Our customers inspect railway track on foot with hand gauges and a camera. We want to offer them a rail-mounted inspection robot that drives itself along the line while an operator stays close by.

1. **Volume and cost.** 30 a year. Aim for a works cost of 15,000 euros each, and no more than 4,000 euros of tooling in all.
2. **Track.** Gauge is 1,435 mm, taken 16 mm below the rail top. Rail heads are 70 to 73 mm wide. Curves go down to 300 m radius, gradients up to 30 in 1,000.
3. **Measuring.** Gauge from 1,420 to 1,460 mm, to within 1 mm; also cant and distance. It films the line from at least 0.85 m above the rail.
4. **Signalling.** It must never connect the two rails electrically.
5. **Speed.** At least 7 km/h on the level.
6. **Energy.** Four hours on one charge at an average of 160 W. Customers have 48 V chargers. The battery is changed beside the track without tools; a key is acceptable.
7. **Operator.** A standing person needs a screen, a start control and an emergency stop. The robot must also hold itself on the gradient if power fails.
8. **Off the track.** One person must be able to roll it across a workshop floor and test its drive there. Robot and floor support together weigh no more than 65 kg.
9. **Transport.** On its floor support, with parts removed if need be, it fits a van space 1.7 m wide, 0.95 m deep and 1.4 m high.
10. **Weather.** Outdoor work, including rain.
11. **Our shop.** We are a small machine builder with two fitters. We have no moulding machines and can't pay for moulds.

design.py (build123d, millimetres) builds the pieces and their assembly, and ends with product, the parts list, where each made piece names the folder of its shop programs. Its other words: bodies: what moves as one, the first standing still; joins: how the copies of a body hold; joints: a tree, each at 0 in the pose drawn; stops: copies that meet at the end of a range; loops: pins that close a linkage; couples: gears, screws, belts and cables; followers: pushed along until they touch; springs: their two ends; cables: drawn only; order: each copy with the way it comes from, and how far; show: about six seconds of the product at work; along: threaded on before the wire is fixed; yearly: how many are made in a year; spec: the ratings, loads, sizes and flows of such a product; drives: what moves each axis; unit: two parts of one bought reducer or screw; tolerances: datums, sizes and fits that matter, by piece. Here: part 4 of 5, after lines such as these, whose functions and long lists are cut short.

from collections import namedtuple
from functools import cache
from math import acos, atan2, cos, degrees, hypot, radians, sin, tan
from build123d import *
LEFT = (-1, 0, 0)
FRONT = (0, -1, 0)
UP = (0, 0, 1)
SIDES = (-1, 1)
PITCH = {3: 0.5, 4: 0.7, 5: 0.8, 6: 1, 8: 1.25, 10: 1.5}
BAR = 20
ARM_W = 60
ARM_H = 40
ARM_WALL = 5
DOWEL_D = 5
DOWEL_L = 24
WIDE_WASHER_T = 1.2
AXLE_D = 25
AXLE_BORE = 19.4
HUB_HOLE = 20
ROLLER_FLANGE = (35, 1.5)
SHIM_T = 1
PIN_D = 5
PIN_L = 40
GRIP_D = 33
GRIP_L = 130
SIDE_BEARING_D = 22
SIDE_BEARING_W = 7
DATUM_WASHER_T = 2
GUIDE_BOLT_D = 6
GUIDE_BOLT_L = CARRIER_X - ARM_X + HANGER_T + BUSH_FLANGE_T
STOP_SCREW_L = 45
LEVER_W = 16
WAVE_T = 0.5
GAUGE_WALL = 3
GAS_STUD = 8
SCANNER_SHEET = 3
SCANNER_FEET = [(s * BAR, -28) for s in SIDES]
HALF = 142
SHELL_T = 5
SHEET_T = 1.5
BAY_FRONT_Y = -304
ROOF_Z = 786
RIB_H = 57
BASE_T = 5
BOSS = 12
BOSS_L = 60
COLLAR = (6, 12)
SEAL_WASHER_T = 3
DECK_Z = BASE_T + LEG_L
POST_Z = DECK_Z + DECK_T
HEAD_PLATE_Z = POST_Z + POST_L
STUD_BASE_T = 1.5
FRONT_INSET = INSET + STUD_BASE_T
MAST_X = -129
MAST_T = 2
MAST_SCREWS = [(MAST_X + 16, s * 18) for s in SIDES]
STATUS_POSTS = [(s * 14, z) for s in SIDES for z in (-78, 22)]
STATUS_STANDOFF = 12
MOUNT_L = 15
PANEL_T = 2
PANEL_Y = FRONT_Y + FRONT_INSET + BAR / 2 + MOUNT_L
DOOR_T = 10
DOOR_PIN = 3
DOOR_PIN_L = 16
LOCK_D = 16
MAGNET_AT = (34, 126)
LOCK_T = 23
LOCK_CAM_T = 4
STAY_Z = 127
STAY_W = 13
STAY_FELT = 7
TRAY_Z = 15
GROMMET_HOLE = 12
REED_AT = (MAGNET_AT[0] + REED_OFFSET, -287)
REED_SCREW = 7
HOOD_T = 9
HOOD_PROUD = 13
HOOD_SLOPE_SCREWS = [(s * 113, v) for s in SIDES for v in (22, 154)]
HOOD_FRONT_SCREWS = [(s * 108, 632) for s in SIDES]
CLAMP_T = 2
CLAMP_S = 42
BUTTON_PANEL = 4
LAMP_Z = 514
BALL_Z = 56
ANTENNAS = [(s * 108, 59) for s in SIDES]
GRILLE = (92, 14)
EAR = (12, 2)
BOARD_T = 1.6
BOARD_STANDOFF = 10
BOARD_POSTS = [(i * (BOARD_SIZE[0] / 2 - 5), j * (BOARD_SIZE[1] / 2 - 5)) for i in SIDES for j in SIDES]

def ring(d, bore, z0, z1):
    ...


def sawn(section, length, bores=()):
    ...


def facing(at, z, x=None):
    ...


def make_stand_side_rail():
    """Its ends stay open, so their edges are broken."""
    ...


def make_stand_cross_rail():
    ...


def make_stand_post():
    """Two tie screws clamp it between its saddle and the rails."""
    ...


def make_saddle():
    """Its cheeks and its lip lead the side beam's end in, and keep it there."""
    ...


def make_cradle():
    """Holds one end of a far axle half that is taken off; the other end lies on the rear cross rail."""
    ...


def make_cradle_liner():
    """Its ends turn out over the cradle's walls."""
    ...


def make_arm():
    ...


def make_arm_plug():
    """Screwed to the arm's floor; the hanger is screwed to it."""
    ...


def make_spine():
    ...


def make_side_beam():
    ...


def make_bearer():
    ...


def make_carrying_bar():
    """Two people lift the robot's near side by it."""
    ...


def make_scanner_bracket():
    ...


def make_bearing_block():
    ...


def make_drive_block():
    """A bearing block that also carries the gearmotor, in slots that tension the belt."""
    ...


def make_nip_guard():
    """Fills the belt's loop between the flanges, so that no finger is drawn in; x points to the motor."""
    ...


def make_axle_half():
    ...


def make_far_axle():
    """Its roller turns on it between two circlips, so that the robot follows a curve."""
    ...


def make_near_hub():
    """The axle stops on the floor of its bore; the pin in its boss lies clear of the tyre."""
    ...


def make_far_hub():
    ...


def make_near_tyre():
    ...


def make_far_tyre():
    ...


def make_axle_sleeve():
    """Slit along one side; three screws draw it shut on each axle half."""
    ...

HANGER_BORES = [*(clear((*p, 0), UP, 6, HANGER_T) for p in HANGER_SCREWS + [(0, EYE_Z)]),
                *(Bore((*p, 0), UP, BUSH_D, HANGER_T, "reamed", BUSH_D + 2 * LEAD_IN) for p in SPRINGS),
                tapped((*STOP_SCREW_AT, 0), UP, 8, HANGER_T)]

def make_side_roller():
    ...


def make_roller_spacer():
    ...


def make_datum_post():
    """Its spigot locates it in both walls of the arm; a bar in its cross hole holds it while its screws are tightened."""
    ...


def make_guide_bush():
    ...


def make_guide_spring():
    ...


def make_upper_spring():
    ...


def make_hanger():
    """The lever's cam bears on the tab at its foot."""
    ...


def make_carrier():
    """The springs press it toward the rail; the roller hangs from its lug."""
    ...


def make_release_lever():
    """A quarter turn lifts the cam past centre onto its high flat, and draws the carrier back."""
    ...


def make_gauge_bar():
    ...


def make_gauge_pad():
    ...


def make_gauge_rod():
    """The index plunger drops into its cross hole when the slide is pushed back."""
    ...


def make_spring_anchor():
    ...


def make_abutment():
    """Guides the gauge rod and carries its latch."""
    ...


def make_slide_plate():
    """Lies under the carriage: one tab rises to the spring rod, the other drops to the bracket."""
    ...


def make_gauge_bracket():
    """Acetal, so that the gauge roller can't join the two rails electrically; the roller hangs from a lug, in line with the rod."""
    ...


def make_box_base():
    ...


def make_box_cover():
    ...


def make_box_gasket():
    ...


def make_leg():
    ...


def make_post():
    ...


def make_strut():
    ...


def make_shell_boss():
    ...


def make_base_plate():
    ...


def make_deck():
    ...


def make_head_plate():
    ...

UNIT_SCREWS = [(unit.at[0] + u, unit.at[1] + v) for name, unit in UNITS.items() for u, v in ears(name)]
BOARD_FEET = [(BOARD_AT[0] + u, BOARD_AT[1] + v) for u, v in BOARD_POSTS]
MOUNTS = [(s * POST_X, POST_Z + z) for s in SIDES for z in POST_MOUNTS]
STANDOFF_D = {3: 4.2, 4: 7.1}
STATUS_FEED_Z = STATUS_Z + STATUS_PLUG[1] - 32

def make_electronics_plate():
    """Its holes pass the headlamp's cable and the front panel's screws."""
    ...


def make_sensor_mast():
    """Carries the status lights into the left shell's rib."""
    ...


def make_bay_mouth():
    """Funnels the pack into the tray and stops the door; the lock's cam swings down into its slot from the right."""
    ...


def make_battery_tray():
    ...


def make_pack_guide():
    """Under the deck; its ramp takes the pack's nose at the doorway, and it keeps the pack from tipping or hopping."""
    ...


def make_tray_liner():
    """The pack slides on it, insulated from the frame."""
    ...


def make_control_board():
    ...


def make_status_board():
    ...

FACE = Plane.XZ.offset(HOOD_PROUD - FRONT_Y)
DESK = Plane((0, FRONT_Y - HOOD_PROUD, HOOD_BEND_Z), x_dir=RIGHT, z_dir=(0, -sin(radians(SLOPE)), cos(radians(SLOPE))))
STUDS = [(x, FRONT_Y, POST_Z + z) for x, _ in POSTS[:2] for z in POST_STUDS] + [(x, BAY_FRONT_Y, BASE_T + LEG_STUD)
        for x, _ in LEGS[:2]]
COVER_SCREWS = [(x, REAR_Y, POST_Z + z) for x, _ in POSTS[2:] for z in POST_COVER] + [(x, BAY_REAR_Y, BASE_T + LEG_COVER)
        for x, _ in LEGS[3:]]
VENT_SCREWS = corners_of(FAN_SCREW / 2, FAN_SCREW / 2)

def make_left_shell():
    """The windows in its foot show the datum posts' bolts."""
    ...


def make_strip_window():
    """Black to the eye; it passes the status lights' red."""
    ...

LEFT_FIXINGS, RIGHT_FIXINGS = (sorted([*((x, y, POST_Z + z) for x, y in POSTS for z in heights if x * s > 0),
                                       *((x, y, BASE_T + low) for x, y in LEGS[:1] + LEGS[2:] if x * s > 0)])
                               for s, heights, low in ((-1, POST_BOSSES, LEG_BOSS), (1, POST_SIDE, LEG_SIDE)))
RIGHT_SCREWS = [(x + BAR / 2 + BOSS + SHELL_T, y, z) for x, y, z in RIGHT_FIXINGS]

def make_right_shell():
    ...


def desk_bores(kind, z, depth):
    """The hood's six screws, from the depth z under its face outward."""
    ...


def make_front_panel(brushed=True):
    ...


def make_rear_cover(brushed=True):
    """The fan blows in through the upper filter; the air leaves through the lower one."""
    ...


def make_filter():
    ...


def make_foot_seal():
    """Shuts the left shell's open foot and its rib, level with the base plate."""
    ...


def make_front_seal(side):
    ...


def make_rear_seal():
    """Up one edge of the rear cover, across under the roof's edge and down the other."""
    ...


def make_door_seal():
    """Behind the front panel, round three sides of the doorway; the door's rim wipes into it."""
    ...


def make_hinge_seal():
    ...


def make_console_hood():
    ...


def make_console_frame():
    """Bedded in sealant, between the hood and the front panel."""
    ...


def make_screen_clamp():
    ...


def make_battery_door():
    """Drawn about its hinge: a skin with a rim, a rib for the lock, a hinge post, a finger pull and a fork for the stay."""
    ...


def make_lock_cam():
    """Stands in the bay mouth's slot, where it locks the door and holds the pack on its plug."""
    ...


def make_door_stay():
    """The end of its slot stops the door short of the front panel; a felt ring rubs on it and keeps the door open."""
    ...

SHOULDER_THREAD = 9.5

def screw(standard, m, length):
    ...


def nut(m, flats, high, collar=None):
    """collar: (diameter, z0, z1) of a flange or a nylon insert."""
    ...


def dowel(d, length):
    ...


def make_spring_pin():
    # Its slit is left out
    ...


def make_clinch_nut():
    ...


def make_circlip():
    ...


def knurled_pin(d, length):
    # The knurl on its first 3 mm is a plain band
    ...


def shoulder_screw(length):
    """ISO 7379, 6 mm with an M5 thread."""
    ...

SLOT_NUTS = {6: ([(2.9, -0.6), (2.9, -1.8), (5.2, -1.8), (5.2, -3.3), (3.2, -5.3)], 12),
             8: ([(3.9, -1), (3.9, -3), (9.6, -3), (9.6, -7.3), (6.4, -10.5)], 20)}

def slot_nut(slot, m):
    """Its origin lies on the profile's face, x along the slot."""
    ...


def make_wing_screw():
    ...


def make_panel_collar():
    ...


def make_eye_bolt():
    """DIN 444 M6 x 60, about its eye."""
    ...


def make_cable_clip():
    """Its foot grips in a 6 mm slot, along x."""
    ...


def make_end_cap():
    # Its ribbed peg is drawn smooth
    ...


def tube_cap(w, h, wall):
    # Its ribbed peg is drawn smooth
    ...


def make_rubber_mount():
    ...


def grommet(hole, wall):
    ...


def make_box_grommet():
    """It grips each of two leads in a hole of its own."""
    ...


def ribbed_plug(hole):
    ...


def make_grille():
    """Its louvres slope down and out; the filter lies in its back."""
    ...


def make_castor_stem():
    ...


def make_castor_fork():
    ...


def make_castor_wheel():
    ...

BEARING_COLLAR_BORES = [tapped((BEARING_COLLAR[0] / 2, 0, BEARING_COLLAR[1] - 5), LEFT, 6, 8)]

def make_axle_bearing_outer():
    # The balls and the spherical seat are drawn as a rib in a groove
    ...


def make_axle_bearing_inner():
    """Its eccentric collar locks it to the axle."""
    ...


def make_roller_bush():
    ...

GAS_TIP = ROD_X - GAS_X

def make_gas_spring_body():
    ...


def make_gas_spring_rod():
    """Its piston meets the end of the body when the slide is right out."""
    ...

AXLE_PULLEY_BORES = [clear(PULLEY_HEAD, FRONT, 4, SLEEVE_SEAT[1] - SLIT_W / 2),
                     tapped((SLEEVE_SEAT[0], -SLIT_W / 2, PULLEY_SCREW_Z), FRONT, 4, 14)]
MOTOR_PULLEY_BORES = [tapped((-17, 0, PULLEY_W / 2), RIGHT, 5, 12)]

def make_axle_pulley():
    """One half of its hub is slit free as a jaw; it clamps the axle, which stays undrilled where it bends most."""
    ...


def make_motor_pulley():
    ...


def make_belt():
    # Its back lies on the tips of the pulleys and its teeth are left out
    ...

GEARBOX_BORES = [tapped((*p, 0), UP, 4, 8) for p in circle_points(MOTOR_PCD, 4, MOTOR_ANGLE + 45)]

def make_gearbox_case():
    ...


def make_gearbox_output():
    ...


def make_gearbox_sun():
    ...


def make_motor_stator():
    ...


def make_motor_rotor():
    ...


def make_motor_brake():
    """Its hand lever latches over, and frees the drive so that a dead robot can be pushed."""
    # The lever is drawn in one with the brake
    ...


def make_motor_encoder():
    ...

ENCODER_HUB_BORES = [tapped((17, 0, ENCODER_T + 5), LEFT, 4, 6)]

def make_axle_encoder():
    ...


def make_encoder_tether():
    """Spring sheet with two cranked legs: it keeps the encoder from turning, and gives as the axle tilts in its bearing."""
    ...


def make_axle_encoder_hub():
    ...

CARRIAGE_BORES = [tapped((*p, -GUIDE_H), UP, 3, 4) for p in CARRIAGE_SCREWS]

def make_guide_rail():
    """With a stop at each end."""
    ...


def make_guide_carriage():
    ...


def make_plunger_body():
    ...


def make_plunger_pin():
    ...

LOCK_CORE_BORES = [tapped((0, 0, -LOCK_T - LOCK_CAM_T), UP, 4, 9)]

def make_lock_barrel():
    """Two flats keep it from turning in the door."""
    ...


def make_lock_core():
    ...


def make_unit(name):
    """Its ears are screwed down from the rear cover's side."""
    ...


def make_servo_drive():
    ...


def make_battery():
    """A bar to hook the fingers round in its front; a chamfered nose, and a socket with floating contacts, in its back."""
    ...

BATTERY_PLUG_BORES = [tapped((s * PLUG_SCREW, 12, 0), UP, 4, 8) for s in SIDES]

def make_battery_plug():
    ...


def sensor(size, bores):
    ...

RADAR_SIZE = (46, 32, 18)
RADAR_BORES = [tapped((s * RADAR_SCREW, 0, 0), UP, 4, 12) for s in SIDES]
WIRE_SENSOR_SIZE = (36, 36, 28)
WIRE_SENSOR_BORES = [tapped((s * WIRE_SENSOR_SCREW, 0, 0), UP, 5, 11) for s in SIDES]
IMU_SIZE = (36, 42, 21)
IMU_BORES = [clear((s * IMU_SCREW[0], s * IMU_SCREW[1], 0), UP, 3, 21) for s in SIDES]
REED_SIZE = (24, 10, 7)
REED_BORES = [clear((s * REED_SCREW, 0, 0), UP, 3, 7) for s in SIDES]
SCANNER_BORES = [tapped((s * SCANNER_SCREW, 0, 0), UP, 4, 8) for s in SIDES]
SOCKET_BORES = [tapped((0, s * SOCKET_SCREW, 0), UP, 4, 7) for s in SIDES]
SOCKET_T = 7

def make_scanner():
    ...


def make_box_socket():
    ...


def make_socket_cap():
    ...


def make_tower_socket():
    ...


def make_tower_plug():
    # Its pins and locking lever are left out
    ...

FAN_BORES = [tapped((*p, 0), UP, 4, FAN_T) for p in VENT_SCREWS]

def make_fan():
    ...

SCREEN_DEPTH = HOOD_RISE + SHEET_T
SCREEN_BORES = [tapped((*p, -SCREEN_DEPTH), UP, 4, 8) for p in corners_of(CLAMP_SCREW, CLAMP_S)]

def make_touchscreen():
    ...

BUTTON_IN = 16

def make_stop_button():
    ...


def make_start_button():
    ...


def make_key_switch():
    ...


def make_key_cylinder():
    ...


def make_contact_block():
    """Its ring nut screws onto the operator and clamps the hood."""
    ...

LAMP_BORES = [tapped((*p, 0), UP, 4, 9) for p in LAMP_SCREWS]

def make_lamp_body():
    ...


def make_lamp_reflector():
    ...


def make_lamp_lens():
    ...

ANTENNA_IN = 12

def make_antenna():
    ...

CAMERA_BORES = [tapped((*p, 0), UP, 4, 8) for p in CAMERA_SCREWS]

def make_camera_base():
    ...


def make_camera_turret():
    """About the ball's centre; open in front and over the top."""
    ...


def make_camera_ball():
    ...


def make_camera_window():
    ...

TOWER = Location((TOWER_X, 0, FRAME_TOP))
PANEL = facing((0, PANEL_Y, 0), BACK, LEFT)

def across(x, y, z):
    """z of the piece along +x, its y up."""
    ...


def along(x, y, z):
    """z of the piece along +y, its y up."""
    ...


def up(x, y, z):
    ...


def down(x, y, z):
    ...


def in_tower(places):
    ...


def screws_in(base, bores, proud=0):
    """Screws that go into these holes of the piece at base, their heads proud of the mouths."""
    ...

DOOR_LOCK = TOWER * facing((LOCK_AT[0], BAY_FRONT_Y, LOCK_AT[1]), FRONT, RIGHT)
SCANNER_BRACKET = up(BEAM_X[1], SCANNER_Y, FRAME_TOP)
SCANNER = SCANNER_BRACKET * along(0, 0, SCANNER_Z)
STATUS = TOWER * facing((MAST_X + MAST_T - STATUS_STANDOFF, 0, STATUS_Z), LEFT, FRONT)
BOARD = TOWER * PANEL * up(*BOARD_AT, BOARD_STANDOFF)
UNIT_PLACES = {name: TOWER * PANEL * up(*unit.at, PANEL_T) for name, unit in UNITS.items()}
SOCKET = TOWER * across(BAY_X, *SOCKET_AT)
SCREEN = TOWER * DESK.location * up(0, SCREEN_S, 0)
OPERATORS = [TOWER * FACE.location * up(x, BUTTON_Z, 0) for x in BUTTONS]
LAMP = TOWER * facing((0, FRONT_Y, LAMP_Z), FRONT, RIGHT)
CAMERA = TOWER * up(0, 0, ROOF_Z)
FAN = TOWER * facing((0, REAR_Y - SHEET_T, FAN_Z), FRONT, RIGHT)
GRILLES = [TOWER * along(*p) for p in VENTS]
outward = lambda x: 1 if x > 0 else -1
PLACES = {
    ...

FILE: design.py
    "Door magnet": [TOWER * along(MAGNET_AT[0], BAY_FRONT_Y + DOOR_T - 3, MAGNET_AT[1])],
    "Door switch": [TOWER * down(*REED_AT, DECK_Z)],
    "Door switch screw": in_tower(down(REED_AT[0] + s * REED_SCREW, REED_AT[1], DECK_Z - REED_SIZE[2]) for s in SIDES),
    "Lock barrel": [DOOR_LOCK], "Lock core": [DOOR_LOCK],
    "Lock nut": [DOOR_LOCK * down(0, 0, -DOOR_T)], "Lock cam": [DOOR_LOCK * down(0, 0, -LOCK_T)],
    "Lock screw": [DOOR_LOCK * down(0, 0, -LOCK_T - LOCK_CAM_T)],

    "Rubber mount": in_tower(along(x, PANEL_Y - MOUNT_L, z) for x, z in MOUNTS),
    "Mount screw": in_tower(along(x, PANEL_Y + PANEL_T, z) for x, z in MOUNTS),
    "Electronics plate": [TOWER * PANEL],
    **{name: [place] for name, place in UNIT_PLACES.items()},
    "Unit nut": in_tower(PANEL * down(*p, 0) for p in UNIT_SCREWS),
    "Unit screw": in_tower(PANEL * up(*p, PANEL_T + EAR[1]) for p in UNIT_SCREWS),
    "Board standoff": in_tower(PANEL * up(*p, 0) for p in BOARD_FEET),
    "Control board": [BOARD],
    "Board screw": [BOARD * up(*p, BOARD_T) for p in BOARD_POSTS],
    "Sensor mast": [TOWER * up(MAST_X, 0, POST_Z)],
    "Mast screw": in_tower([*(up(*p, POST_Z + MAST_T) for p in MAST_SCREWS),
                            *(down(*p, HEAD_PLATE_Z - MAST_T) for p in MAST_SCREWS)]),
    "Sheet grommet": in_tower([PANEL * up(0, LAMP_Z, PANEL_T), across(MAST_X + MAST_T, 0, STATUS_FEED_Z)]),
    "Scanner bracket": [SCANNER_BRACKET],
    "Scanner foot screw": [SCANNER_BRACKET * up(*p, SCANNER_SHEET) for p in SCANNER_FEET],
    "Scanner": [SCANNER],
    "Scanner screw": screws_in(SCANNER, SCANNER_BORES, SCANNER_SHEET),
    "Status standoff": [STATUS * up(*p, -STATUS_STANDOFF) for p in STATUS_POSTS],
    "Status board": [STATUS],
    "Status screw": [STATUS * up(*p, BOARD_T) for p in STATUS_POSTS],

    "Shell boss": in_tower(facing((x + outward(x) * (BAR + BOSS) / 2, y, z - BOSS_L / 2), UP, (outward(x), 0, 0))
                           for x, y, z in LEFT_FIXINGS + RIGHT_FIXINGS),
    "Boss insert": in_tower(across(x - BAR / 2, y, z) for x, y, z in LEFT_FIXINGS),
    "Shell screw": in_tower(across(x + BAR / 2, y, z) for x, y, z in LEFT_FIXINGS),
    "Side washer": in_tower(across(*p) for p in RIGHT_SCREWS),
    "Side screw": in_tower(across(x + SEAL_WASHER_T, y, z) for x, y, z in RIGHT_SCREWS),
    "Strip window": [TOWER * facing((-HALF - RIB_H, 0, 0), LEFT, FRONT)],
    "Tower socket": [SOCKET], "Tower plug": [SOCKET * up(0, 0, SOCKET_T)],
    "Tower socket screw": screws_in(SOCKET, SOCKET_BORES, SHELL_T),
    "Panel collar": in_tower(along(x, y + SHEET_T, z) for x, y, z in STUDS),
    "Panel screw": in_tower(along(x, y + FRONT_INSET + BAR / 2, z) for x, y, z in STUDS),
    "Hood insert": in_tower(desk_bores(lambda at, way, _: facing(at, -way), (HOOD_T, HOOD_T), (0, 0))),
    "Hood slope screw": in_tower(DESK.location * down(*p, -SCREEN_DEPTH) for p in HOOD_SLOPE_SCREWS),
    "Hood front screw": in_tower(FACE.location * down(*p, -HOOD_PROUD - SHEET_T) for p in HOOD_FRONT_SCREWS),
    "Touchscreen": [SCREEN],
    "Screen clamp": [SCREEN * down(0, s * CLAMP_S, -SCREEN_DEPTH) for s in SIDES],
    "Screen screw": screws_in(SCREEN, SCREEN_BORES, CLAMP_T),
    "Stop button": OPERATORS[:1], "Key switch": OPERATORS[1:2], "Key cylinder": OPERATORS[1:2], "Start button": OPERATORS[2:],
    "Contact block": OPERATORS,
    "Lamp body": [LAMP], "Lamp reflector": [LAMP], "Lamp lens": [LAMP], "Lamp screw": screws_in(LAMP, LAMP_BORES, SHEET_T),
    "Camera base": [CAMERA],
    **dict.fromkeys(("Camera turret", "Camera ball", "Camera window"), [CAMERA * up(0, 0, BALL_Z)]),
    "Camera screw": screws_in(CAMERA, CAMERA_BORES, SHEET_T),
    "Antenna": in_tower(up(*p, ROOF_Z) for p in ANTENNAS),
    "Antenna nut": in_tower(down(*p, ROOF_Z - SHEET_T) for p in ANTENNAS),
    "Fan": [FAN],
    "Grille": GRILLES, "Filter": GRILLES,

    "Fan screw": [base * up(*p, GRILLE[1]) for base in GRILLES for p in VENT_SCREWS],
    "Grille nut": [GRILLES[1] * down(*p, -SHEET_T) for p in VENT_SCREWS],
    "Cover screw": in_tower(along(*p) for p in COVER_SCREWS),
}

# Every screw on an axle, a guide head or the gauge slide is set with medium threadlocker
SCREWS = {
    "Stand rail screw": ("ISO7380", 8, 20), "Tie screw": ("ISO4762", 6, 140), "Cradle screw": ("ISO4762", 5, 16),
    "Frame bolt": ("ISO4762", 5, 10), "Radar screw": ("ISO4762", 4, 70), "Block screw": ("ISO4762", 5, 16),
    "Carrying bolt": ("ISO4762", 5, 70),
    "Arm plug screw": ("ISO7380", 6, 20), "Collar screw": ("ISO4026", 6, 6),
    "Encoder screw": ("ISO4762", 3, 6), "Encoder hub screw": ("ISO4026", 4, 5), "Motor screw": ("ISO4762", 4, 14),
    "Motor pulley screw": ("ISO4026", 5, 10), "Guard screw": ("ISO4762", 3, 35),
    "Sleeve screw": ("ISO4762", 4, 16), "Axle pulley screw": ("ISO4762", 4, 16),
    "Roller screw": ("DIN7984", 8, 35), "Datum bolt": ("ISO4762", 8, 20), "Hanger screw": ("ISO7380", 6, 20),
    "Stop screw": ("ISO4026", 8, STOP_SCREW_L),
    "Gauge bolt": ("ISO4762", 5, 50), "Guide rail screw": ("ISO4762", 3, 8), "Carriage screw": ("ISO7380", 3, 8),
    "Bracket screw": ("ISO4762", 4, 16), "Anchor screw": ("ISO4762", 5, 30), "Wire screw": ("ISO4762", 3, 6),
    "Abutment screw": ("ISO4762", 5, 40), "Rod screw": ("ISO4762", 6, 12), "Wire sensor screw": ("ISO7380-2", 5, 30),
    "Box base screw": ("ISO10642", 5, 10), "Box cover screw": ("ISO4762", 4, 12), "Inertial unit screw": ("ISO4762", 3, 25),
    "Base screw": ("ISO4762", 5, 10), "Leg screw": ("ISO10642", 5, 16), "Deck screw": ("ISO4762", 5, 16),
    "Post screw": ("ISO4762", 5, 16),
    "Head plate screw": ("ISO4762", 5, 16), "Strut screw": ("ISO4762", 5, 16), "Roof screw": ("ISO7380", 5, 12),
    "Tray screw": ("ISO4762", 4, 12), "Battery plug screw": ("ISO7380", 4, 8), "Servo drive screw": ("ISO4762", 4, 8),
    "Pack guide screw": ("ISO4762", 4, 14), "Door switch screw": ("ISO4762", 3, 10), "Lock screw": ("ISO7380", 4, 8),
    "Mount screw": ("ISO4762", 5, 8), "Unit screw": ("ISO4762", 4, 8),
    "Board screw": ("ISO4762", 3, 8), "Mast screw": ("ISO4762", 4, 6), "Scanner screw": ("ISO4762", 4, 10),
    "Status screw": ("ISO4762", 3, 8), "Scanner foot screw": ("ISO4762", 5, 8), "Side screw": ("ISO7380", 5, 25),
    "Panel screw": ("ISO7380-2", 4, 16),
    "Shell screw": ("ISO7380-2", 5, 30), "Tower socket screw": ("ISO7380", 4, 10), "Hood slope screw": ("ISO4762", 3, 18),
    "Hood front screw": ("ISO4762", 3, 10),
    "Screen screw": ("ISO4762", 4, 8), "Lamp screw": ("ISO7380", 4, 8), "Camera screw": ("ISO7380", 4, 8),
    "Fan screw": ("ISO7380", 4, 25), "Cover screw": ("ISO7380", 5, 6),
}


def copies(name, piece):
    return [place * piece for place in PLACES[name]]


def screws(name):
    return copies(name, screw(*SCREWS[name]))


if __name__ == "__main__":
    assembly = Compound(children=[
        *copies("Stand side rail", make_stand_side_rail()),  # Stand side rail
        *copies("Stand cross rail", make_stand_cross_rail()),  # Stand cross rail
        *screws("Stand rail screw"),  # Stand rail screw
        *copies("Stand post", make_stand_post()),  # Stand post
        *copies("Saddle", make_saddle()),  # Saddle
        *screws("Tie screw"),  # Tie screw
        *copies("Tie slot nut", slot_nut(8, 6)),  # Tie slot nut
        *copies("Castor slot nut", slot_nut(8, 8)),  # Castor slot nut
        *copies("Castor stem", make_castor_stem()),  # Castor stem
        *copies("Castor fork", make_castor_fork()),  # Castor fork
        *copies("Castor wheel", make_castor_wheel()),  # Castor wheel
        *copies("Cradle", make_cradle()),  # Cradle
        *copies("Cradle liner", make_cradle_liner()),  # Cradle liner
        *copies("Cradle slot nut", slot_nut(8, 5)),  # Cradle slot nut
        *copies("Cradle washer", ring(15, 5.3, 0, WIDE_WASHER_T)),  # Cradle washer
        *screws("Cradle screw"),  # Cradle screw
        *copies("Wing washer", ring(15, 5.3, 0, WIDE_WASHER_T)),  # Wing washer
        *copies("Wing screw", make_wing_screw()),  # Wing screw
        *copies("Arm", make_arm()),  # Arm
        *copies("Arm plug", make_arm_plug()),  # Arm plug
        *screws("Arm plug screw"),  # Arm plug screw
        *copies("Dowel", dowel(DOWEL_D, DOWEL_L)),  # Dowel
        *copies("Spine", make_spine()),  # Spine
        *copies("Side beam", make_side_beam()),  # Side beam
        *copies("Bearer", make_bearer()),  # Bearer
        *copies("Carrying bar", make_carrying_bar()),  # Carrying bar
        *screws("Carrying bolt"),  # Carrying bolt
        *copies("Carrying nut", nut(5, 8, 5, (11.8, 0, 1))),  # Carrying nut
        *copies("End cap", make_end_cap()),  # End cap
        *copies("Tube cap", tube_cap(ARM_W, ARM_H, ARM_WALL)),  # Tube cap
        *copies("Bar cap", tube_cap(BAR, BAR, GAUGE_WALL)),  # Bar cap
        *copies("Beam slot nut", slot_nut(6, 5)),  # Beam slot nut
        *copies("Cable clip", make_cable_clip()),  # Cable clip
        *screws("Frame bolt"),  # Frame bolt
        *copies("Radar", sensor(RADAR_SIZE, RADAR_BORES)),  # Radar
        *screws("Radar screw"),  # Radar screw
        *copies("Bearing block", make_bearing_block()),  # Bearing block
        *copies("Drive block", make_drive_block()),  # Drive block
        *screws("Block screw"),  # Block screw
        *copies("Axle bearing outer", make_axle_bearing_outer()),  # Axle bearing outer
        *copies("Axle bearing inner", make_axle_bearing_inner()),  # Axle bearing inner
        *screws("Collar screw"),  # Collar screw
        *copies("Axle half", make_axle_half()),  # Axle half
        *copies("Far axle", make_far_axle()),  # Far axle
        *copies("Near hub", make_near_hub()),  # Near hub
        *copies("Far hub", make_far_hub()),  # Far hub
        *copies("Near tyre", make_near_tyre()),  # Near tyre
        *copies("Far tyre", make_far_tyre()),  # Far tyre
        *copies("Hub cap", ribbed_plug(HUB_HOLE)),  # Hub cap
        *copies("Axle plug", ribbed_plug(AXLE_BORE)),  # Axle plug
        *copies("Axle grip", ring(GRIP_D, AXLE_D, 0, GRIP_L)),  # Axle grip
        *copies("Hub pin", make_spring_pin()),  # Hub pin
        *copies("Roller bush", make_roller_bush()),  # Roller bush
        *copies("Roller shim", ring(ROLLER_FLANGE[0], AXLE_D + 0.1, 0, SHIM_T)),  # Roller shim
        *copies("Circlip", make_circlip()),  # Circlip
        *copies("Axle sleeve", make_axle_sleeve()),  # Axle sleeve
        *screws("Sleeve screw"),  # Sleeve screw
        *copies("Axle encoder", make_axle_encoder()),  # Axle encoder
        *copies("Axle encoder hub", make_axle_encoder_hub()),  # Axle encoder hub
        *copies("Encoder tether", make_encoder_tether()),  # Encoder tether
        *screws("Encoder screw"),  # Encoder screw
        *screws("Encoder hub screw"),  # Encoder hub screw
        *copies("Gearbox case", make_gearbox_case()),  # Gearbox case
        *copies("Gearbox output", make_gearbox_output()),  # Gearbox output
        *copies("Gearbox sun", make_gearbox_sun()),  # Gearbox sun
        *copies("Motor stator", make_motor_stator()),  # Motor stator
        *copies("Motor rotor", make_motor_rotor()),  # Motor rotor
        *copies("Motor brake", make_motor_brake()),  # Motor brake
        *copies("Motor encoder", make_motor_encoder()),  # Motor encoder
        *screws("Motor screw"),  # Motor screw
        *copies("Axle pulley", make_axle_pulley()),  # Axle pulley
        *screws("Axle pulley screw"),  # Axle pulley screw
        *copies("Motor pulley", make_motor_pulley()),  # Motor pulley
        *screws("Motor pulley screw"),  # Motor pulley screw
        *copies("Belt", make_belt()),  # Belt
        *copies("Nip guard", make_nip_guard()),  # Nip guard
        *screws("Guard screw"),  # Guard screw
        *copies("Side roller", make_side_roller()),  # Side roller
        *copies("Side bearing outer", ring(SIDE_BEARING_D, 13.1, 0, SIDE_BEARING_W)),  # Side bearing outer
        *copies("Side bearing inner", ring(12.5, 8, 0, SIDE_BEARING_W)),  # Side bearing inner
        *copies("Roller spacer", make_roller_spacer()),  # Roller spacer
        *screws("Roller screw"),  # Roller screw
        *copies("Datum post", make_datum_post()),  # Datum post
        *copies("Datum washer", ring(24, 8.4, 0, DATUM_WASHER_T)),  # Datum washer
        *screws("Datum bolt"),  # Datum bolt
        *copies("Hanger", make_hanger()),  # Hanger
        *screws("Hanger screw"),  # Hanger screw
        *copies("Guide bush", make_guide_bush()),  # Guide bush
        *copies("Guide spring", make_guide_spring()),  # Guide spring
        *copies("Upper spring", make_upper_spring()),  # Upper spring
        *copies("Guide bolt", shoulder_screw(GUIDE_BOLT_L)),  # Guide bolt
        *copies("Carrier", make_carrier()),  # Carrier
        *copies("Eye bolt", make_eye_bolt()),  # Eye bolt
        *copies("Eye bolt nut", nut(6, 10, 3.2)),  # Eye bolt nut
        *copies("Release lever", make_release_lever()),  # Release lever
        *copies("Lever washer", ring(12, 6.4, 0, WAVE_T)),  # Lever washer
        *copies("Lever pin", knurled_pin(6, LEVER_W)),  # Lever pin
        *screws("Stop screw"),  # Stop screw
        *copies("Stop nut", nut(8, 13, 4)),  # Stop nut
        *copies("Gauge bar", make_gauge_bar()),  # Gauge bar
        *copies("Gauge pad", make_gauge_pad()),  # Gauge pad
        *screws("Gauge bolt"),  # Gauge bolt
        *copies("Gauge nut", nut(5, 8, 5, (11.8, 0, 1))),  # Gauge nut
        *copies("Guide rail", make_guide_rail()),  # Guide rail
        *copies("Guide carriage", make_guide_carriage()),  # Guide carriage
        *screws("Guide rail screw"),  # Guide rail screw
        *copies("Slide plate", make_slide_plate()),  # Slide plate
        *screws("Carriage screw"),  # Carriage screw
        *copies("Gauge bracket", make_gauge_bracket()),  # Gauge bracket
        *screws("Bracket screw"),  # Bracket screw
        *copies("Abutment", make_abutment()),  # Abutment
        *copies("Abutment washer", ring(15, 5.3, 0, WIDE_WASHER_T)),  # Abutment washer
        *screws("Abutment screw"),  # Abutment screw
        *copies("Gauge rod", make_gauge_rod()),  # Gauge rod
        *copies("Gas spring body", make_gas_spring_body()),  # Gas spring body
        *copies("Gas spring rod", make_gas_spring_rod()),  # Gas spring rod
        *copies("Spring anchor", make_spring_anchor()),  # Spring anchor
        *screws("Anchor screw"),  # Anchor screw
        *screws("Wire screw"),  # Wire screw
        *screws("Rod screw"),  # Rod screw
        *copies("Plunger body", make_plunger_body()),  # Plunger body
        *copies("Plunger pin", make_plunger_pin()),  # Plunger pin
        *copies("Wire sensor", sensor(WIRE_SENSOR_SIZE, WIRE_SENSOR_BORES)),  # Wire sensor
        *screws("Wire sensor screw"),  # Wire sensor screw
        *copies("Box base", make_box_base()),  # Box base
        *copies("Box gasket", make_box_gasket()),  # Box gasket
        *copies("Box cover", make_box_cover()),  # Box cover
        *copies("Inertial unit", sensor(IMU_SIZE, IMU_BORES)),  # Inertial unit
        *screws("Box base screw"),  # Box base screw
        *screws("Box cover screw"),  # Box cover screw
        *screws("Inertial unit screw"),  # Inertial unit screw
        *copies("Box socket", make_box_socket()),  # Box socket
        *copies("Box socket nut", nut(8, 10, 2.5)),  # Box socket nut
        *copies("Socket cap", make_socket_cap()),  # Socket cap
        *copies("Grommet", make_box_grommet()),  # Grommet
        *copies("Base plate", make_base_plate()),  # Base plate
        *copies("Left shell", make_left_shell()),  # Left shell
        *copies("Right shell", make_right_shell()),  # Right shell
        *copies("Front panel", make_front_panel()),  # Front panel
        *copies("Rear cover", make_rear_cover()),  # Rear cover
        *copies("Console hood", make_console_hood()),  # Console hood
        *copies("Console frame", make_console_frame()),  # Console frame
        *copies("Front left seal", make_front_seal(-1)),  # Front left seal
        *copies("Front right seal", make_front_seal(1)),  # Front right seal
        *copies("Rear seal", make_rear_seal()),  # Rear seal
        *copies("Door seal", make_door_seal()),  # Door seal
        *copies("Hinge seal", make_hinge_seal()),  # Hinge seal
        *copies("Foot seal", make_foot_seal()),  # Foot seal
        *screws("Base screw"),  # Base screw
        *copies("Leg", make_leg()),  # Leg
        *screws("Leg screw"),  # Leg screw
        *copies("Deck", make_deck()),  # Deck
        *screws("Deck screw"),  # Deck screw
        *copies("Post", make_post()),  # Post
        *screws("Post screw"),  # Post screw
        *copies("Head plate", make_head_plate()),  # Head plate
        *screws("Head plate screw"),  # Head plate screw
        *copies("Strut", make_strut()),  # Strut
        *screws("Strut screw"),  # Strut screw
        *screws("Roof screw"),  # Roof screw
        *copies("Post slot nut", slot_nut(6, 5)),  # Post slot nut
        *copies("Battery tray", make_battery_tray()),  # Battery tray
        *copies("Tray standoff", ring(STANDOFF_D[4], 4, 0, TRAY_Z - BASE_T)),  # Tray standoff
        *copies("Bay mouth", make_bay_mouth()),  # Bay mouth
        *copies("Mouth insert", ring(5, 4, -6, 0)),  # Mouth insert
        *screws("Tray screw"),  # Tray screw
        *copies("Tray liner", make_tray_liner()),  # Tray liner
        *copies("Battery", make_battery()),  # Battery
        *copies("Pack guide", make_pack_guide()),  # Pack guide
        *screws("Pack guide screw"),  # Pack guide screw
        *copies("Battery plug", make_battery_plug()),  # Battery plug
        *screws("Battery plug screw"),  # Battery plug screw
        *copies("Servo drive", make_servo_drive()),  # Servo drive
        *screws("Servo drive screw"),  # Servo drive screw
        *copies("Battery door", make_battery_door()),  # Battery door
        *copies("Door pin", knurled_pin(DOOR_PIN, DOOR_PIN_L)),  # Door pin
        *copies("Door stay", make_door_stay()),  # Door stay
        *copies("Stay screw", shoulder_screw(DECK_Z - STAY_Z)),  # Stay screw
        *copies("Stay washer", ring(STAY_W, GUIDE_BOLT_D, 0, STAY_FELT)),  # Stay washer
        *copies("Stay nut", nut(5, 8, 5, (11.8, 0, 1))),  # Stay nut
        *copies("Door magnet", sawn(Circle(3), 3)),  # Door magnet
        *copies("Door switch", sensor(REED_SIZE, REED_BORES)),  # Door switch
        *screws("Door switch screw"),  # Door switch screw
        *copies("Lock barrel", make_lock_barrel()),  # Lock barrel
        *copies("Lock core", make_lock_core()),  # Lock core
        *copies("Lock nut", nut(LOCK_D, 19, 3)),  # Lock nut
        *copies("Lock cam", make_lock_cam()),  # Lock cam
        *screws("Lock screw"),  # Lock screw
        *copies("Rubber mount", make_rubber_mount()),  # Rubber mount
        *screws("Mount screw"),  # Mount screw
        *copies("Electronics plate", make_electronics_plate()),  # Electronics plate
        *copies("Router", make_unit("Router")),  # Router
        *copies("Computer", make_unit("Computer")),  # Computer
        *copies("Safety relay", make_unit("Safety relay")),  # Safety relay
        *copies("Precharge relay", make_unit("Precharge relay")),  # Precharge relay
        *copies("Converter 24 V", make_unit("Converter 24 V")),  # Converter 24 V
        *copies("Converter 12 V", make_unit("Converter 12 V")),  # Converter 12 V
        *copies("Contactor", make_unit("Contactor")),  # Contactor
        *copies("Fuse holder", make_unit("Fuse holder")),  # Fuse holder
        *copies("Unit nut", make_clinch_nut()),  # Unit nut
        *screws("Unit screw"),  # Unit screw
        *copies("Board standoff", ring(STANDOFF_D[3], 3, 0, BOARD_STANDOFF)),  # Board standoff
        *copies("Control board", make_control_board()),  # Control board
        *screws("Board screw"),  # Board screw
        *copies("Sensor mast", make_sensor_mast()),  # Sensor mast
        *screws("Mast screw"),  # Mast screw
        *copies("Sheet grommet", grommet(GROMMET_HOLE, PANEL_T)),  # Sheet grommet
        *copies("Scanner bracket", make_scanner_bracket()),  # Scanner bracket
        *screws("Scanner foot screw"),  # Scanner foot screw
        *copies("Scanner", make_scanner()),  # Scanner
        *screws("Scanner screw"),  # Scanner screw
        *copies("Status standoff", ring(STANDOFF_D[3], 3, 0, STATUS_STANDOFF)),  # Status standoff
        *copies("Status board", make_status_board()),  # Status board
        *screws("Status screw"),  # Status screw
        *copies("Shell boss", make_shell_boss()),  # Shell boss
        *copies("Boss insert", ring(6, 5, -8, 0)),  # Boss insert
        *screws("Shell screw"),  # Shell screw
        *copies("Side washer", ring(16, 5.3, 0, SEAL_WASHER_T)),  # Side washer
        *screws("Side screw"),  # Side screw
        *copies("Strip window", make_strip_window()),  # Strip window
        *copies("Tower socket", make_tower_socket()),  # Tower socket
        *copies("Tower plug", make_tower_plug()),  # Tower plug
        *screws("Tower socket screw"),  # Tower socket screw
        *copies("Panel collar", make_panel_collar()),  # Panel collar
        *screws("Panel screw"),  # Panel screw
        *copies("Hood insert", ring(4, 3, -4, 0)),  # Hood insert
        *screws("Hood slope screw"),  # Hood slope screw
        *screws("Hood front screw"),  # Hood front screw
        *copies("Touchscreen", make_touchscreen()),  # Touchscreen
        *copies("Screen clamp", make_screen_clamp()),  # Screen clamp
        *screws("Screen screw"),  # Screen screw
        *copies("Stop button", make_stop_button()),  # Stop button
        *copies("Key switch", make_key_switch()),  # Key switch
        *copies("Key cylinder", make_key_cylinder()),  # Key cylinder
        *copies("Start button", make_start_button()),  # Start button
        *copies("Contact block", make_contact_block()),  # Contact block
        *copies("Lamp body", make_lamp_body()),  # Lamp body
        *copies("Lamp reflector", make_lamp_reflector()),  # Lamp reflector
        *copies("Lamp lens", make_lamp_lens()),  # Lamp lens
        *screws("Lamp screw"),  # Lamp screw
        *copies("Camera base", make_camera_base()),  # Camera base
        *copies("Camera turret", make_camera_turret()),  # Camera turret
        *copies("Camera ball", make_camera_ball()),  # Camera ball
        *copies("Camera window", make_camera_window()),  # Camera window
        *screws("Camera screw"),  # Camera screw
        *copies("Antenna", make_antenna()),  # Antenna
        *copies("Antenna nut", nut(6, 10, 3.2)),  # Antenna nut
        *copies("Fan", make_fan()),  # Fan
        *screws("Fan screw"),  # Fan screw
        *copies("Grille", make_grille()),  # Grille
        *copies("Grille nut", make_clinch_nut()),  # Grille nut
        *copies("Filter", make_filter()),  # Filter
        *screws("Cover screw"),  # Cover screw
    ])


# ---------------------------------------------------------------- the product

def each(name, *numbers):
    return [f"{name}-{k}" for k in numbers or range(1, len(PLACES[name]) + 1)]


def all_of(*names):
    return [copy for name in names for copy in each(name)]


def place_of(copy):
    name, _, number = copy.rpartition("-")
    return PLACES[name][int(number) - 1]


def xyz(vector):
    return [round(v, 4) for v in vector]


def point(place, *local):
    return xyz((place * Location(local or (0, 0, 0))).position)


def made(name, material, finish):
    return {name: {"folder": name.lower().replace(" ", "_"), "material": material, "finish": finish}}


def bought(name, what, finish=None, grams=None, threads=None, material=None):
    words = {"bought": what, "finish": finish, "grams": grams, "threads": threads, "material": material}
    return {name: {key: value for key, value in words.items() if value}}


def thread(male, d, z0, z1, pitch=None):
    return [{"male": male, "d": d, "pitch": pitch or PITCH[d], "from": [0, 0, z0], "to": [0, 0, z1]}]


def threads(bores):
    return [{"male": False, "d": b.d, "pitch": PITCH[b.d], "from": xyz(b.at), "to": xyz(Vector(b.at) + Vector(b.along) * b.depth)}
            for b in bores]


def slot_nuts(name, slot, m):
    half = SLOT_NUTS[slot][0]
    return bought(name, f"slot nut M{m} with spring ball, for slot {slot}", "zinc steel",
                  threads=thread(False, m, half[0][1], half[-1][1]), material="mild steel S235")


PROFILE = "aluminium 6063-T6"
MACHINED = "aluminium 6061-T6"
SHEET = "aluminium 5052-H32"
STAINLESS = "stainless steel 303"
STEEL = "structural steel S355"
BLACK = "#1c1d21 paint"
ANODISED = "#17181b anodised"
WHITE = "#f0f0ee plastic"
BARE = "aluminium"
DARK = "#141416 plastic"
GEARMOTOR = "servo gearmotor 48 V 200 W 3000 rpm, 52 mm, with 3:1 planetary gearbox, 1.3 Nm brake with hand release, and encoder"
CASTOR = "swivel castor 40 mm with brake and M8 stem"
CAMERA_UNIT = "sealed pan-tilt ball camera, PoE 48 V 8 W, with its motors, slip ring and base gasket"
HEADLAMP = "sealed headlamp 24 V 10 W, light-emitting diode, screwed to a panel from behind on its gasket"
LOCK = "quarter-turn cam lock 16 mm"
LINEAR_GUIDE = "miniature linear guide size 12, 185 long, with end stops"
GAS_UNIT = "gas spring 6/15, 60 N, 120 stroke, damped to 25 mm/s over its whole stroke"
INSERT_BEARING = "sealed self-aligning insert ball bearing PE25, 25 x 62 x 17, with eccentric locking collar"
SIDE_BEARING = "sealed ball bearing 608-2RS, 8 x 22 x 7"
PLUNGER = "index plunger M8 with 4 mm pin and spring"
AXLE_ENCODER = "hollow-shaft encoder 58 mm, 25 bore, 5 V 0.5 W, with stator coupling"
TOWER_PLUG = "sealed keyed multipole connector 16 A with Ethernet module"
KEY_SWITCH = "key switch operator 22 mm"
OPERATOR_THREAD = thread(True, 22, 0, -BUTTON_IN, 1.5)
DARK_SCREWS = ("Stand rail screw", "Tie screw", "Gauge bolt", "Roof screw", "Cover screw", "Fan screw", "Stop screw")

PIECES = {name: words for entry in [
    *(made(name, PROFILE, ANODISED)
      for name in ("Stand side rail", "Stand cross rail", "Stand post", "Arm", "Spine", "Side beam", "Bearer", "Carrying bar")),
    *(made(name, PROFILE, BARE) for name in ("Leg", "Post")),
    *(made(name, MACHINED, ANODISED)
      for name in ("Saddle", "Bearing block", "Drive block", "Arm plug", "Near hub", "Far hub", "Datum post", "Hanger", "Carrier",
                   "Release lever", "Gauge pad", "Spring anchor", "Box base", "Box cover")),
    made("Axle sleeve", MACHINED, "#55565a anodised"),
    *(made(name, MACHINED, BARE) for name in ("Base plate", "Deck", "Head plate", "Strut", "Screen clamp")),
    *(made(name, SHEET, BARE) for name in ("Electronics plate", "Sensor mast", "Battery tray", "Door stay")),
    made("Slide plate", STEEL, BLACK), made("Lock cam", "stainless steel 304", "stainless steel"),
    made("Front panel", SHEET, BLACK), made("Rear cover", SHEET, BLACK), made("Scanner bracket", SHEET, ANODISED),
    *(made(name, STEEL, "blackened steel") for name in ("Axle half", "Far axle", "Gauge bar")),  # black zinc
    made("Near tyre", "TPU", DARK), made("Far tyre", "TPU", DARK), made("Nip guard", "PA12", DARK),
    *(made(name, STAINLESS, "stainless steel") for name in ("Side roller", "Roller spacer", "Gauge rod")),
    made("Guide bush", "phosphor bronze", "bronze"),
    made("Guide spring", "stainless steel 304", "#26272b paint"), made("Upper spring", "stainless steel 304", "#1f6fb4 paint"),
    made("Abutment", "acetal (POM)", DARK), made("Gauge bracket", "acetal (POM)", DARK), made("Pack guide", "acetal (POM)", DARK),
    made("Cradle", "PA12", DARK), made("Cradle liner", "rubber NBR", "#b9b25c plastic"),
    made("Left shell", "ASA", WHITE), made("Right shell", "ASA", WHITE), made("Shell boss", "ASA", WHITE),
    made("Bay mouth", "PA12", DARK), made("Foot seal", "foam", DARK), made("Box gasket", "rubber EPDM", "black rubber"),
    made("Strip window", "acrylic", "#0c0c10 plastic"),
    made("Console hood", "PA12", "#e6e4e4 paint"), made("Console frame", "PA12", BLACK), made("Battery door", "PA12", BLACK),
    made("Tray liner", "ABS V0", DARK), made("Filter", "foam", "#303030 plastic"), made("Control board", "FR4", "green plastic"),
    made("Status board", "FR4", "green plastic"),

    *(bought(name, f"{standard} M{m}x{length}", "blackened steel" if name in DARK_SCREWS else "stainless steel")
      for name, (standard, m, length) in SCREWS.items()),
    bought("Roller screw", "low head cap screw DIN 7984 M8x35", "stainless steel", threads=thread(True, 8, -19, -35),
           material="stainless steel 304"),
    slot_nuts("Castor slot nut", 8, 8), slot_nuts("Cradle slot nut", 8, 5), slot_nuts("Beam slot nut", 6, 5),
    slot_nuts("Post slot nut", 6, 5), slot_nuts("Tie slot nut", 8, 6),
    *(bought(name, f"flanged button screw ISO 7380-2 M{m}x{length}", "stainless steel", threads=thread(True, m, 0, -length),
             material="stainless steel 304") for name, (standard, m, length) in SCREWS.items() if standard == "ISO7380-2"),
    *(bought(name, f"wide washer ISO 7093 M{m}", "stainless steel", material="stainless steel 304")
      for name, m in (("Cradle washer", 5), ("Wing washer", 5), ("Abutment washer", 5), ("Datum washer", 8))),
    bought("Eye bolt nut", "ISO4035 M6"), bought("Stop nut", "ISO4035 M8", "blackened steel"),
    bought("Antenna nut", "ISO4035 M6x0.75"),
    *(bought(name, "flange nut DIN 6923 M5", "stainless steel", threads=thread(False, 5, 0, 5), material="stainless steel 304")
      for name in ("Gauge nut", "Stay nut", "Carrying nut")),
    bought("Wing screw", "wing screw DIN 316 M5x30", "stainless steel", threads=thread(True, 5, 0, -30),
           material="stainless steel 304"),
    *(bought(name, f"shoulder screw ISO 7379 6x{length} M5", "stainless steel",
             threads=thread(True, 5, -length, -length - SHOULDER_THREAD), material="stainless steel 304")
      for name, length in (("Guide bolt", GUIDE_BOLT_L), ("Stay screw", DECK_Z - STAY_Z))),
    bought("Eye bolt", "eye bolt DIN 444 M6x60", "stainless steel", threads=thread(True, 6, 42, 60),
           material="stainless steel 304"),
    bought("Dowel", f"ISO2338 {DOWEL_D}x{DOWEL_L}"), bought("Lever washer", "DIN137 M6"),
    bought("Hub pin", f"spring pin ISO 8752 {PIN_D} x {PIN_L}", "blackened steel", material="spring steel"),
    bought("Circlip", "circlip DIN 471 25 x 1.2", "blackened steel", material="spring steel"),
    bought("Roller shim", "shim ring DIN 988 25 x 35 x 1", "stainless steel", material="stainless steel 304"),
    bought("Roller bush", "flanged polymer plain bearing 25 x 28 x 21", DARK, material="acetal (POM)"),
    bought("Side washer", "sealing washer M5, 16 x 3, steel faced with EPDM", "stainless steel", 2, material="stainless steel 304"),
    bought("Stay washer", "self-adhesive felt ring 6 x 13 x 7", DARK, material="felt"),
    *(bought(name, "self-adhesive EPDM sponge strip 4 x 4", "black rubber", material="foam")
      for name in ("Front left seal", "Front right seal", "Rear seal", "Door seal", "Hinge seal")),
    *(bought(name, "CLINCH M4") for name in ("Unit nut", "Grille nut")),
    bought("Boss insert", "INSERT M5x8"), bought("Mouth insert", "INSERT M4x6"),
    bought("Grille", "louvred filter grille for an 80 mm fan, splash-proof", DARK, 45, material="ABS"),
    bought("Gas spring body", GAS_UNIT, BLACK, 80, thread(True, 5, 0, -GAS_STUD)),
    bought("Gas spring rod", GAS_UNIT, "blackened steel", 35, thread(True, 5, GAS_TIP, GAS_TIP + GAS_STUD)),
    *(bought(name, f"hardened pin {d} x 16, knurled at one end", "stainless steel", material="stainless steel 420")
      for name, d in (("Lever pin", 6), ("Door pin", DOOR_PIN))),
    bought("Cable clip", "cable clip for slot 6", DARK, 2, material="PA6"),
    bought("Side bearing outer", SIDE_BEARING, "steel", 8), bought("Side bearing inner", SIDE_BEARING, "steel", 4),
    bought("Axle bearing outer", INSERT_BEARING, "steel", 170),
    bought("Axle bearing inner", INSERT_BEARING, "steel", 110, threads(BEARING_COLLAR_BORES)),
    bought("Tray standoff", "STANDOFF M4x10"), bought("Board standoff", "STANDOFF M3x10"),
    bought("Status standoff", "STANDOFF M3x12"),
    bought("Panel collar", "bonding collar M4 x 12 on a 20 mm base", "stainless steel",
           threads=thread(False, 4, STUD_BASE_T + COLLAR[1], STUD_BASE_T), material="stainless steel 304"),
    bought("Hood insert", "INSERT M3x4"), bought("Door magnet", "MAGNET 6x3"),
    bought("End cap", "profile end cap 20 x 60", DARK, 3, material="PA6"),
    bought("Tube cap", "ribbed plug for a 60 x 40 tube", DARK, 9, material="LDPE"),
    bought("Bar cap", "ribbed plug for a 20 x 20 tube", DARK, 2, material="LDPE"),
    bought("Hub cap", "ribbed plug for a 20 mm hole", DARK, 1, material="LDPE"),
    bought("Axle plug", "ribbed plug for a 25 mm tube", DARK, 1, material="LDPE"),
    bought("Axle grip", f"rubber grip {GRIP_L} long for a 25 mm tube", "black rubber", material="rubber EPDM"),
    bought("Grommet", "sealing grommet for a 10 mm hole, for two 3.2 mm leads", "black rubber", 1, material="rubber EPDM"),
    bought("Sheet grommet", f"grommet for a {GROMMET_HOLE} mm hole", "black rubber", 1, material="rubber EPDM"),
    bought("Rubber mount", "rubber mount 15 x 15 M5", "black rubber", 8,
           thread(True, 5, 0, -5) + thread(False, 5, MOUNT_L, MOUNT_L - 7)),
    bought("Castor stem", CASTOR, "zinc steel", 20, thread(True, 8, 0, 11)), bought("Castor fork", CASTOR, "zinc steel", 50),
    bought("Castor wheel", CASTOR, "#6c6a68 plastic", 25),
    bought("Axle pulley", "timing pulley HTD 40-5M-15, 25 bore, clamp hub", "aluminium", 155, threads(AXLE_PULLEY_BORES[1:]),
           MACHINED),
    bought("Motor pulley", "timing pulley HTD 22-5M-15, 12 bore", "aluminium", 40, threads(MOTOR_PULLEY_BORES), MACHINED),
    bought("Belt", "timing belt HTD 290-5M-15", "black rubber", 17, material="rubber CR"),
    bought("Gearbox case", GEARMOTOR, ANODISED, 330, threads(GEARBOX_BORES)), bought("Gearbox output", GEARMOTOR, "steel", 150),
    bought("Gearbox sun", GEARMOTOR, "steel", 20),
    bought("Motor stator", GEARMOTOR, ANODISED, 750), bought("Motor rotor", GEARMOTOR, "steel", 330),
    bought("Motor brake", GEARMOTOR, ANODISED, 280), bought("Motor encoder", GEARMOTOR, DARK, 50),
    bought("Axle encoder", AXLE_ENCODER, ANODISED, 150),
    bought("Axle encoder hub", AXLE_ENCODER, "aluminium", 50, threads(ENCODER_HUB_BORES)),
    bought("Encoder tether", AXLE_ENCODER, "stainless steel", 3),
    bought("Guide rail", LINEAR_GUIDE, "blackened steel", 120),
    bought("Guide carriage", LINEAR_GUIDE, "blackened steel", 55, threads(CARRIAGE_BORES)),
    bought("Plunger body", PLUNGER, "blackened steel", 8, thread(True, 8, 0, -14)),
    bought("Plunger pin", PLUNGER, "blackened steel", 6),
    bought("Wire sensor", "draw-wire sensor 1000 mm, linearity 0.05%, 5 V 0.1 W", DARK, 60, threads(WIRE_SENSOR_BORES)),
    bought("Radar", "radar distance sensor 40 m, 24 V 1.5 W", DARK, 50, threads(RADAR_BORES)),
    bought("Inertial unit", "inertial and tilt sensor with encoder inputs and CAN, 12 V 1 W", "#c86a1e paint", 70),
    bought("Box socket", "sealed panel socket M8, 4 poles", "chrome", 6, thread(True, 8, 0, -7, 0.5)),
    bought("Socket cap", "push-on sealing cap for an M8 socket", "#c8c8c8 plastic", 1, material="LDPE"),
    bought("Box socket nut", "panel nut M8x0.5", "chrome", 1, thread(False, 8, 0, 2.5, 0.5)),
    bought("Scanner", "sealed laser range scanner, 360 degrees, PoE 48 V 4 W, with M12 socket", DARK, 150, threads(SCANNER_BORES)),
    bought("Battery", "lithium battery pack 48 V 15 Ah with protection board and thermistor", "#2a3f66 plastic", 5600),
    bought("Battery plug", "blind-mate battery connector 40 A", "#d8a410 plastic", 45, threads(BATTERY_PLUG_BORES)),
    bought("Servo drive", "servo drive 48 V 15 A peak with CAN and two-channel safe torque off", "#3a3d44 paint", 350),
    bought("Door switch", "reed switch 24 V", DARK, 4),
    bought("Lock barrel", LOCK, "blackened steel", 20, thread(True, LOCK_D, 0, -20, 1)),
    bought("Lock core", LOCK, "blackened steel", 12, threads(LOCK_CORE_BORES)),
    bought("Lock nut", "thin nut M16x1", "zinc steel", 3, thread(False, LOCK_D, 0, 3, 1)),
    *(bought(name, what, finish, grams) for name, what, finish, grams in (
        ("Router", "4G and WLAN router with PoE switch, 12 V 6 W", "#4a4f58 paint", 280),
        ("Computer", "fanless industrial computer 12 V 25 W", "#8a8f96 paint", 1800),
        ("Safety relay", "two-channel safety relay 24 V 2 W with feedback input", "#e0c010 plastic", 220),
        ("Precharge relay", "precharge relay 48 V with 47 ohm resistor and timer, coil 24 V 1 W", "#8a8f96 plastic", 90),
        ("Converter 24 V", "isolated DC-DC converter 48 V to 24 V 60 W with enable input", "aluminium", 230),
        ("Converter 12 V", "isolated DC-DC converter 48 V to 12 V 100 W with enable input", "aluminium", 230),
        ("Contactor", "DC contactor 48 V 50 A with mirror contact, coil 24 V 3 W", DARK, 190),
        ("Fuse holder", "fuse holder with two 58 V fuses, 20 A and 5 A", DARK, 50))),
    bought("Tower socket", TOWER_PLUG, DARK, 50, threads(SOCKET_BORES)), bought("Tower plug", TOWER_PLUG, DARK, 90),
    bought("Touchscreen", "9.7 inch touchscreen with gasket under its cover glass, USB-C, 12 V 8 W", "#8fb8de plastic", 650,
           threads(SCREEN_BORES)),
    bought("Stop button", "emergency stop button operator 22 mm, 40 mm mushroom", "#a8222e plastic", 30, OPERATOR_THREAD),
    bought("Start button", "push button operator 22 mm", "#0f8a58 plastic", 15, OPERATOR_THREAD),
    bought("Key switch", KEY_SWITCH, DARK, 20, OPERATOR_THREAD), bought("Key cylinder", KEY_SWITCH, "chrome", 10),
    bought("Contact block", "switch contact block 24 V 3 A with ring nut, two contacts", "#2c2c30 plastic", 25,
           thread(False, 22, -BUTTON_PANEL, -BUTTON_IN - 1, 1.5)),
    bought("Lamp body", HEADLAMP, "#0e0e10 paint", 190, threads(LAMP_BORES), MACHINED),
    bought("Lamp reflector", HEADLAMP, "chrome", 8), bought("Lamp lens", HEADLAMP, "clear", 6, material="glass"),
    bought("Camera base", CAMERA_UNIT, WHITE, 150, threads(CAMERA_BORES)), bought("Camera turret", CAMERA_UNIT, WHITE, 200),
    bought("Camera ball", CAMERA_UNIT, WHITE, 200),
    bought("Camera window", CAMERA_UNIT, "#0a0c14 plastic", 20),
    bought("Antenna", "rod antenna with bulkhead socket", "#14161e plastic", 35, thread(True, 6, 0, -ANTENNA_IN, 0.75)),
    bought("Fan", "fan 80 mm 24 V 2 W with M4 inserts", DARK, 80, threads(FAN_BORES)),
] for name, words in entry.items()}
PIECES["Hanger"]["threads"] = threads(HANGER_BORES[-1:])

ENDS = ("front", "rear")
ROLLER_NAMES = ("front guide roller", "rear guide roller", "front datum roller", "rear datum roller", "gauge roller")
CASTOR_NAMES = [f"{end} {side} castor" for end in ENDS for side in ("near", "far")]


def roller_fixed(k):
    return each("Side bearing inner", 2 * k - 1, 2 * k) + each("Roller spacer", k) + each("Roller screw", k)

def axle_parts(k):
    """k = 1: the front axle, 2: the rear one."""
    return [*(c for name in ("Axle bearing inner", "Collar screw") for c in each(name, k, k + 2)),
            *two("Roller shim", k), *two("Circlip", k), *each("Sleeve screw", *range(6 * k - 5, 6 * k + 1)),
            *(f"{name}-{k}" for name in ("Axle half", "Far axle", "Near hub", "Near tyre", "Hub pin", "Hub cap", "Axle plug",
                                         "Axle sleeve", "Axle grip"))]


def two(name, k):
    return each(name, 2 * k - 1, 2 * k)


def four(name, k):
    return each(name, *range(4 * k - 3, 4 * k + 1))


BODIES = {
    "frame": ["Spine-1"],
    "front axle": axle_parts(1) + all_of("Axle pulley", "Axle pulley screw"),
    "rear axle": axle_parts(2) + all_of("Axle encoder hub", "Encoder hub screw"),
    **{f"{end} far roller": [f"Far hub-{k}", f"Far tyre-{k}", *two("Roller bush", k)] for k, end in enumerate(ENDS, 1)},
    "motor pulley": all_of("Gearbox output", "Motor pulley", "Motor pulley screw"),
    "motor rotor": all_of("Motor rotor", "Gearbox sun"),
    **{f"{end} guide": [f"Carrier-{k}", f"Eye bolt-{k}", f"Eye bolt nut-{k}", f"Lever washer-{k}", *four("Guide bolt", k),
                        *roller_fixed(k)] for k, end in enumerate(ENDS, 1)},
    **{f"{end} lever": [f"Release lever-{k}", f"Lever pin-{k}"] for k, end in enumerate(ENDS, 1)},
    "gauge slide": all_of("Guide carriage", "Slide plate", "Carriage screw", "Gauge bracket", "Bracket screw", "Gauge rod",
                          "Gas spring rod", "Rod screw", "Wire screw") + roller_fixed(5),
    "gauge latch": ["Plunger pin-1"],
    **{name: each("Side roller", k) + each("Side bearing outer", 2 * k - 1, 2 * k) for k, name in enumerate(ROLLER_NAMES, 1)},
    "camera pan": ["Camera turret-1"], "camera tilt": ["Camera ball-1", "Camera window-1"],
    "door": all_of("Battery door", "Door magnet", "Lock barrel", "Lock nut") + ["Door pin-3"], "door stay": ["Door stay-1"],
    "door lock": all_of("Lock core", "Lock cam", "Lock screw"),
    "battery": ["Battery-1"],
    **{name: each("Castor fork", k) for k, name in enumerate(CASTOR_NAMES, 1)},
    **{f"{name} wheel": each("Castor wheel", k) for k, name in enumerate(CASTOR_NAMES, 1)},
}


def joint(name, kind, on, copy, axis, **words):
    return {"name": name, "type": kind, "on": on, "moves": name, "at": point(place_of(copy)), "axis": list(axis), **words}


LOCK_TURN = 90
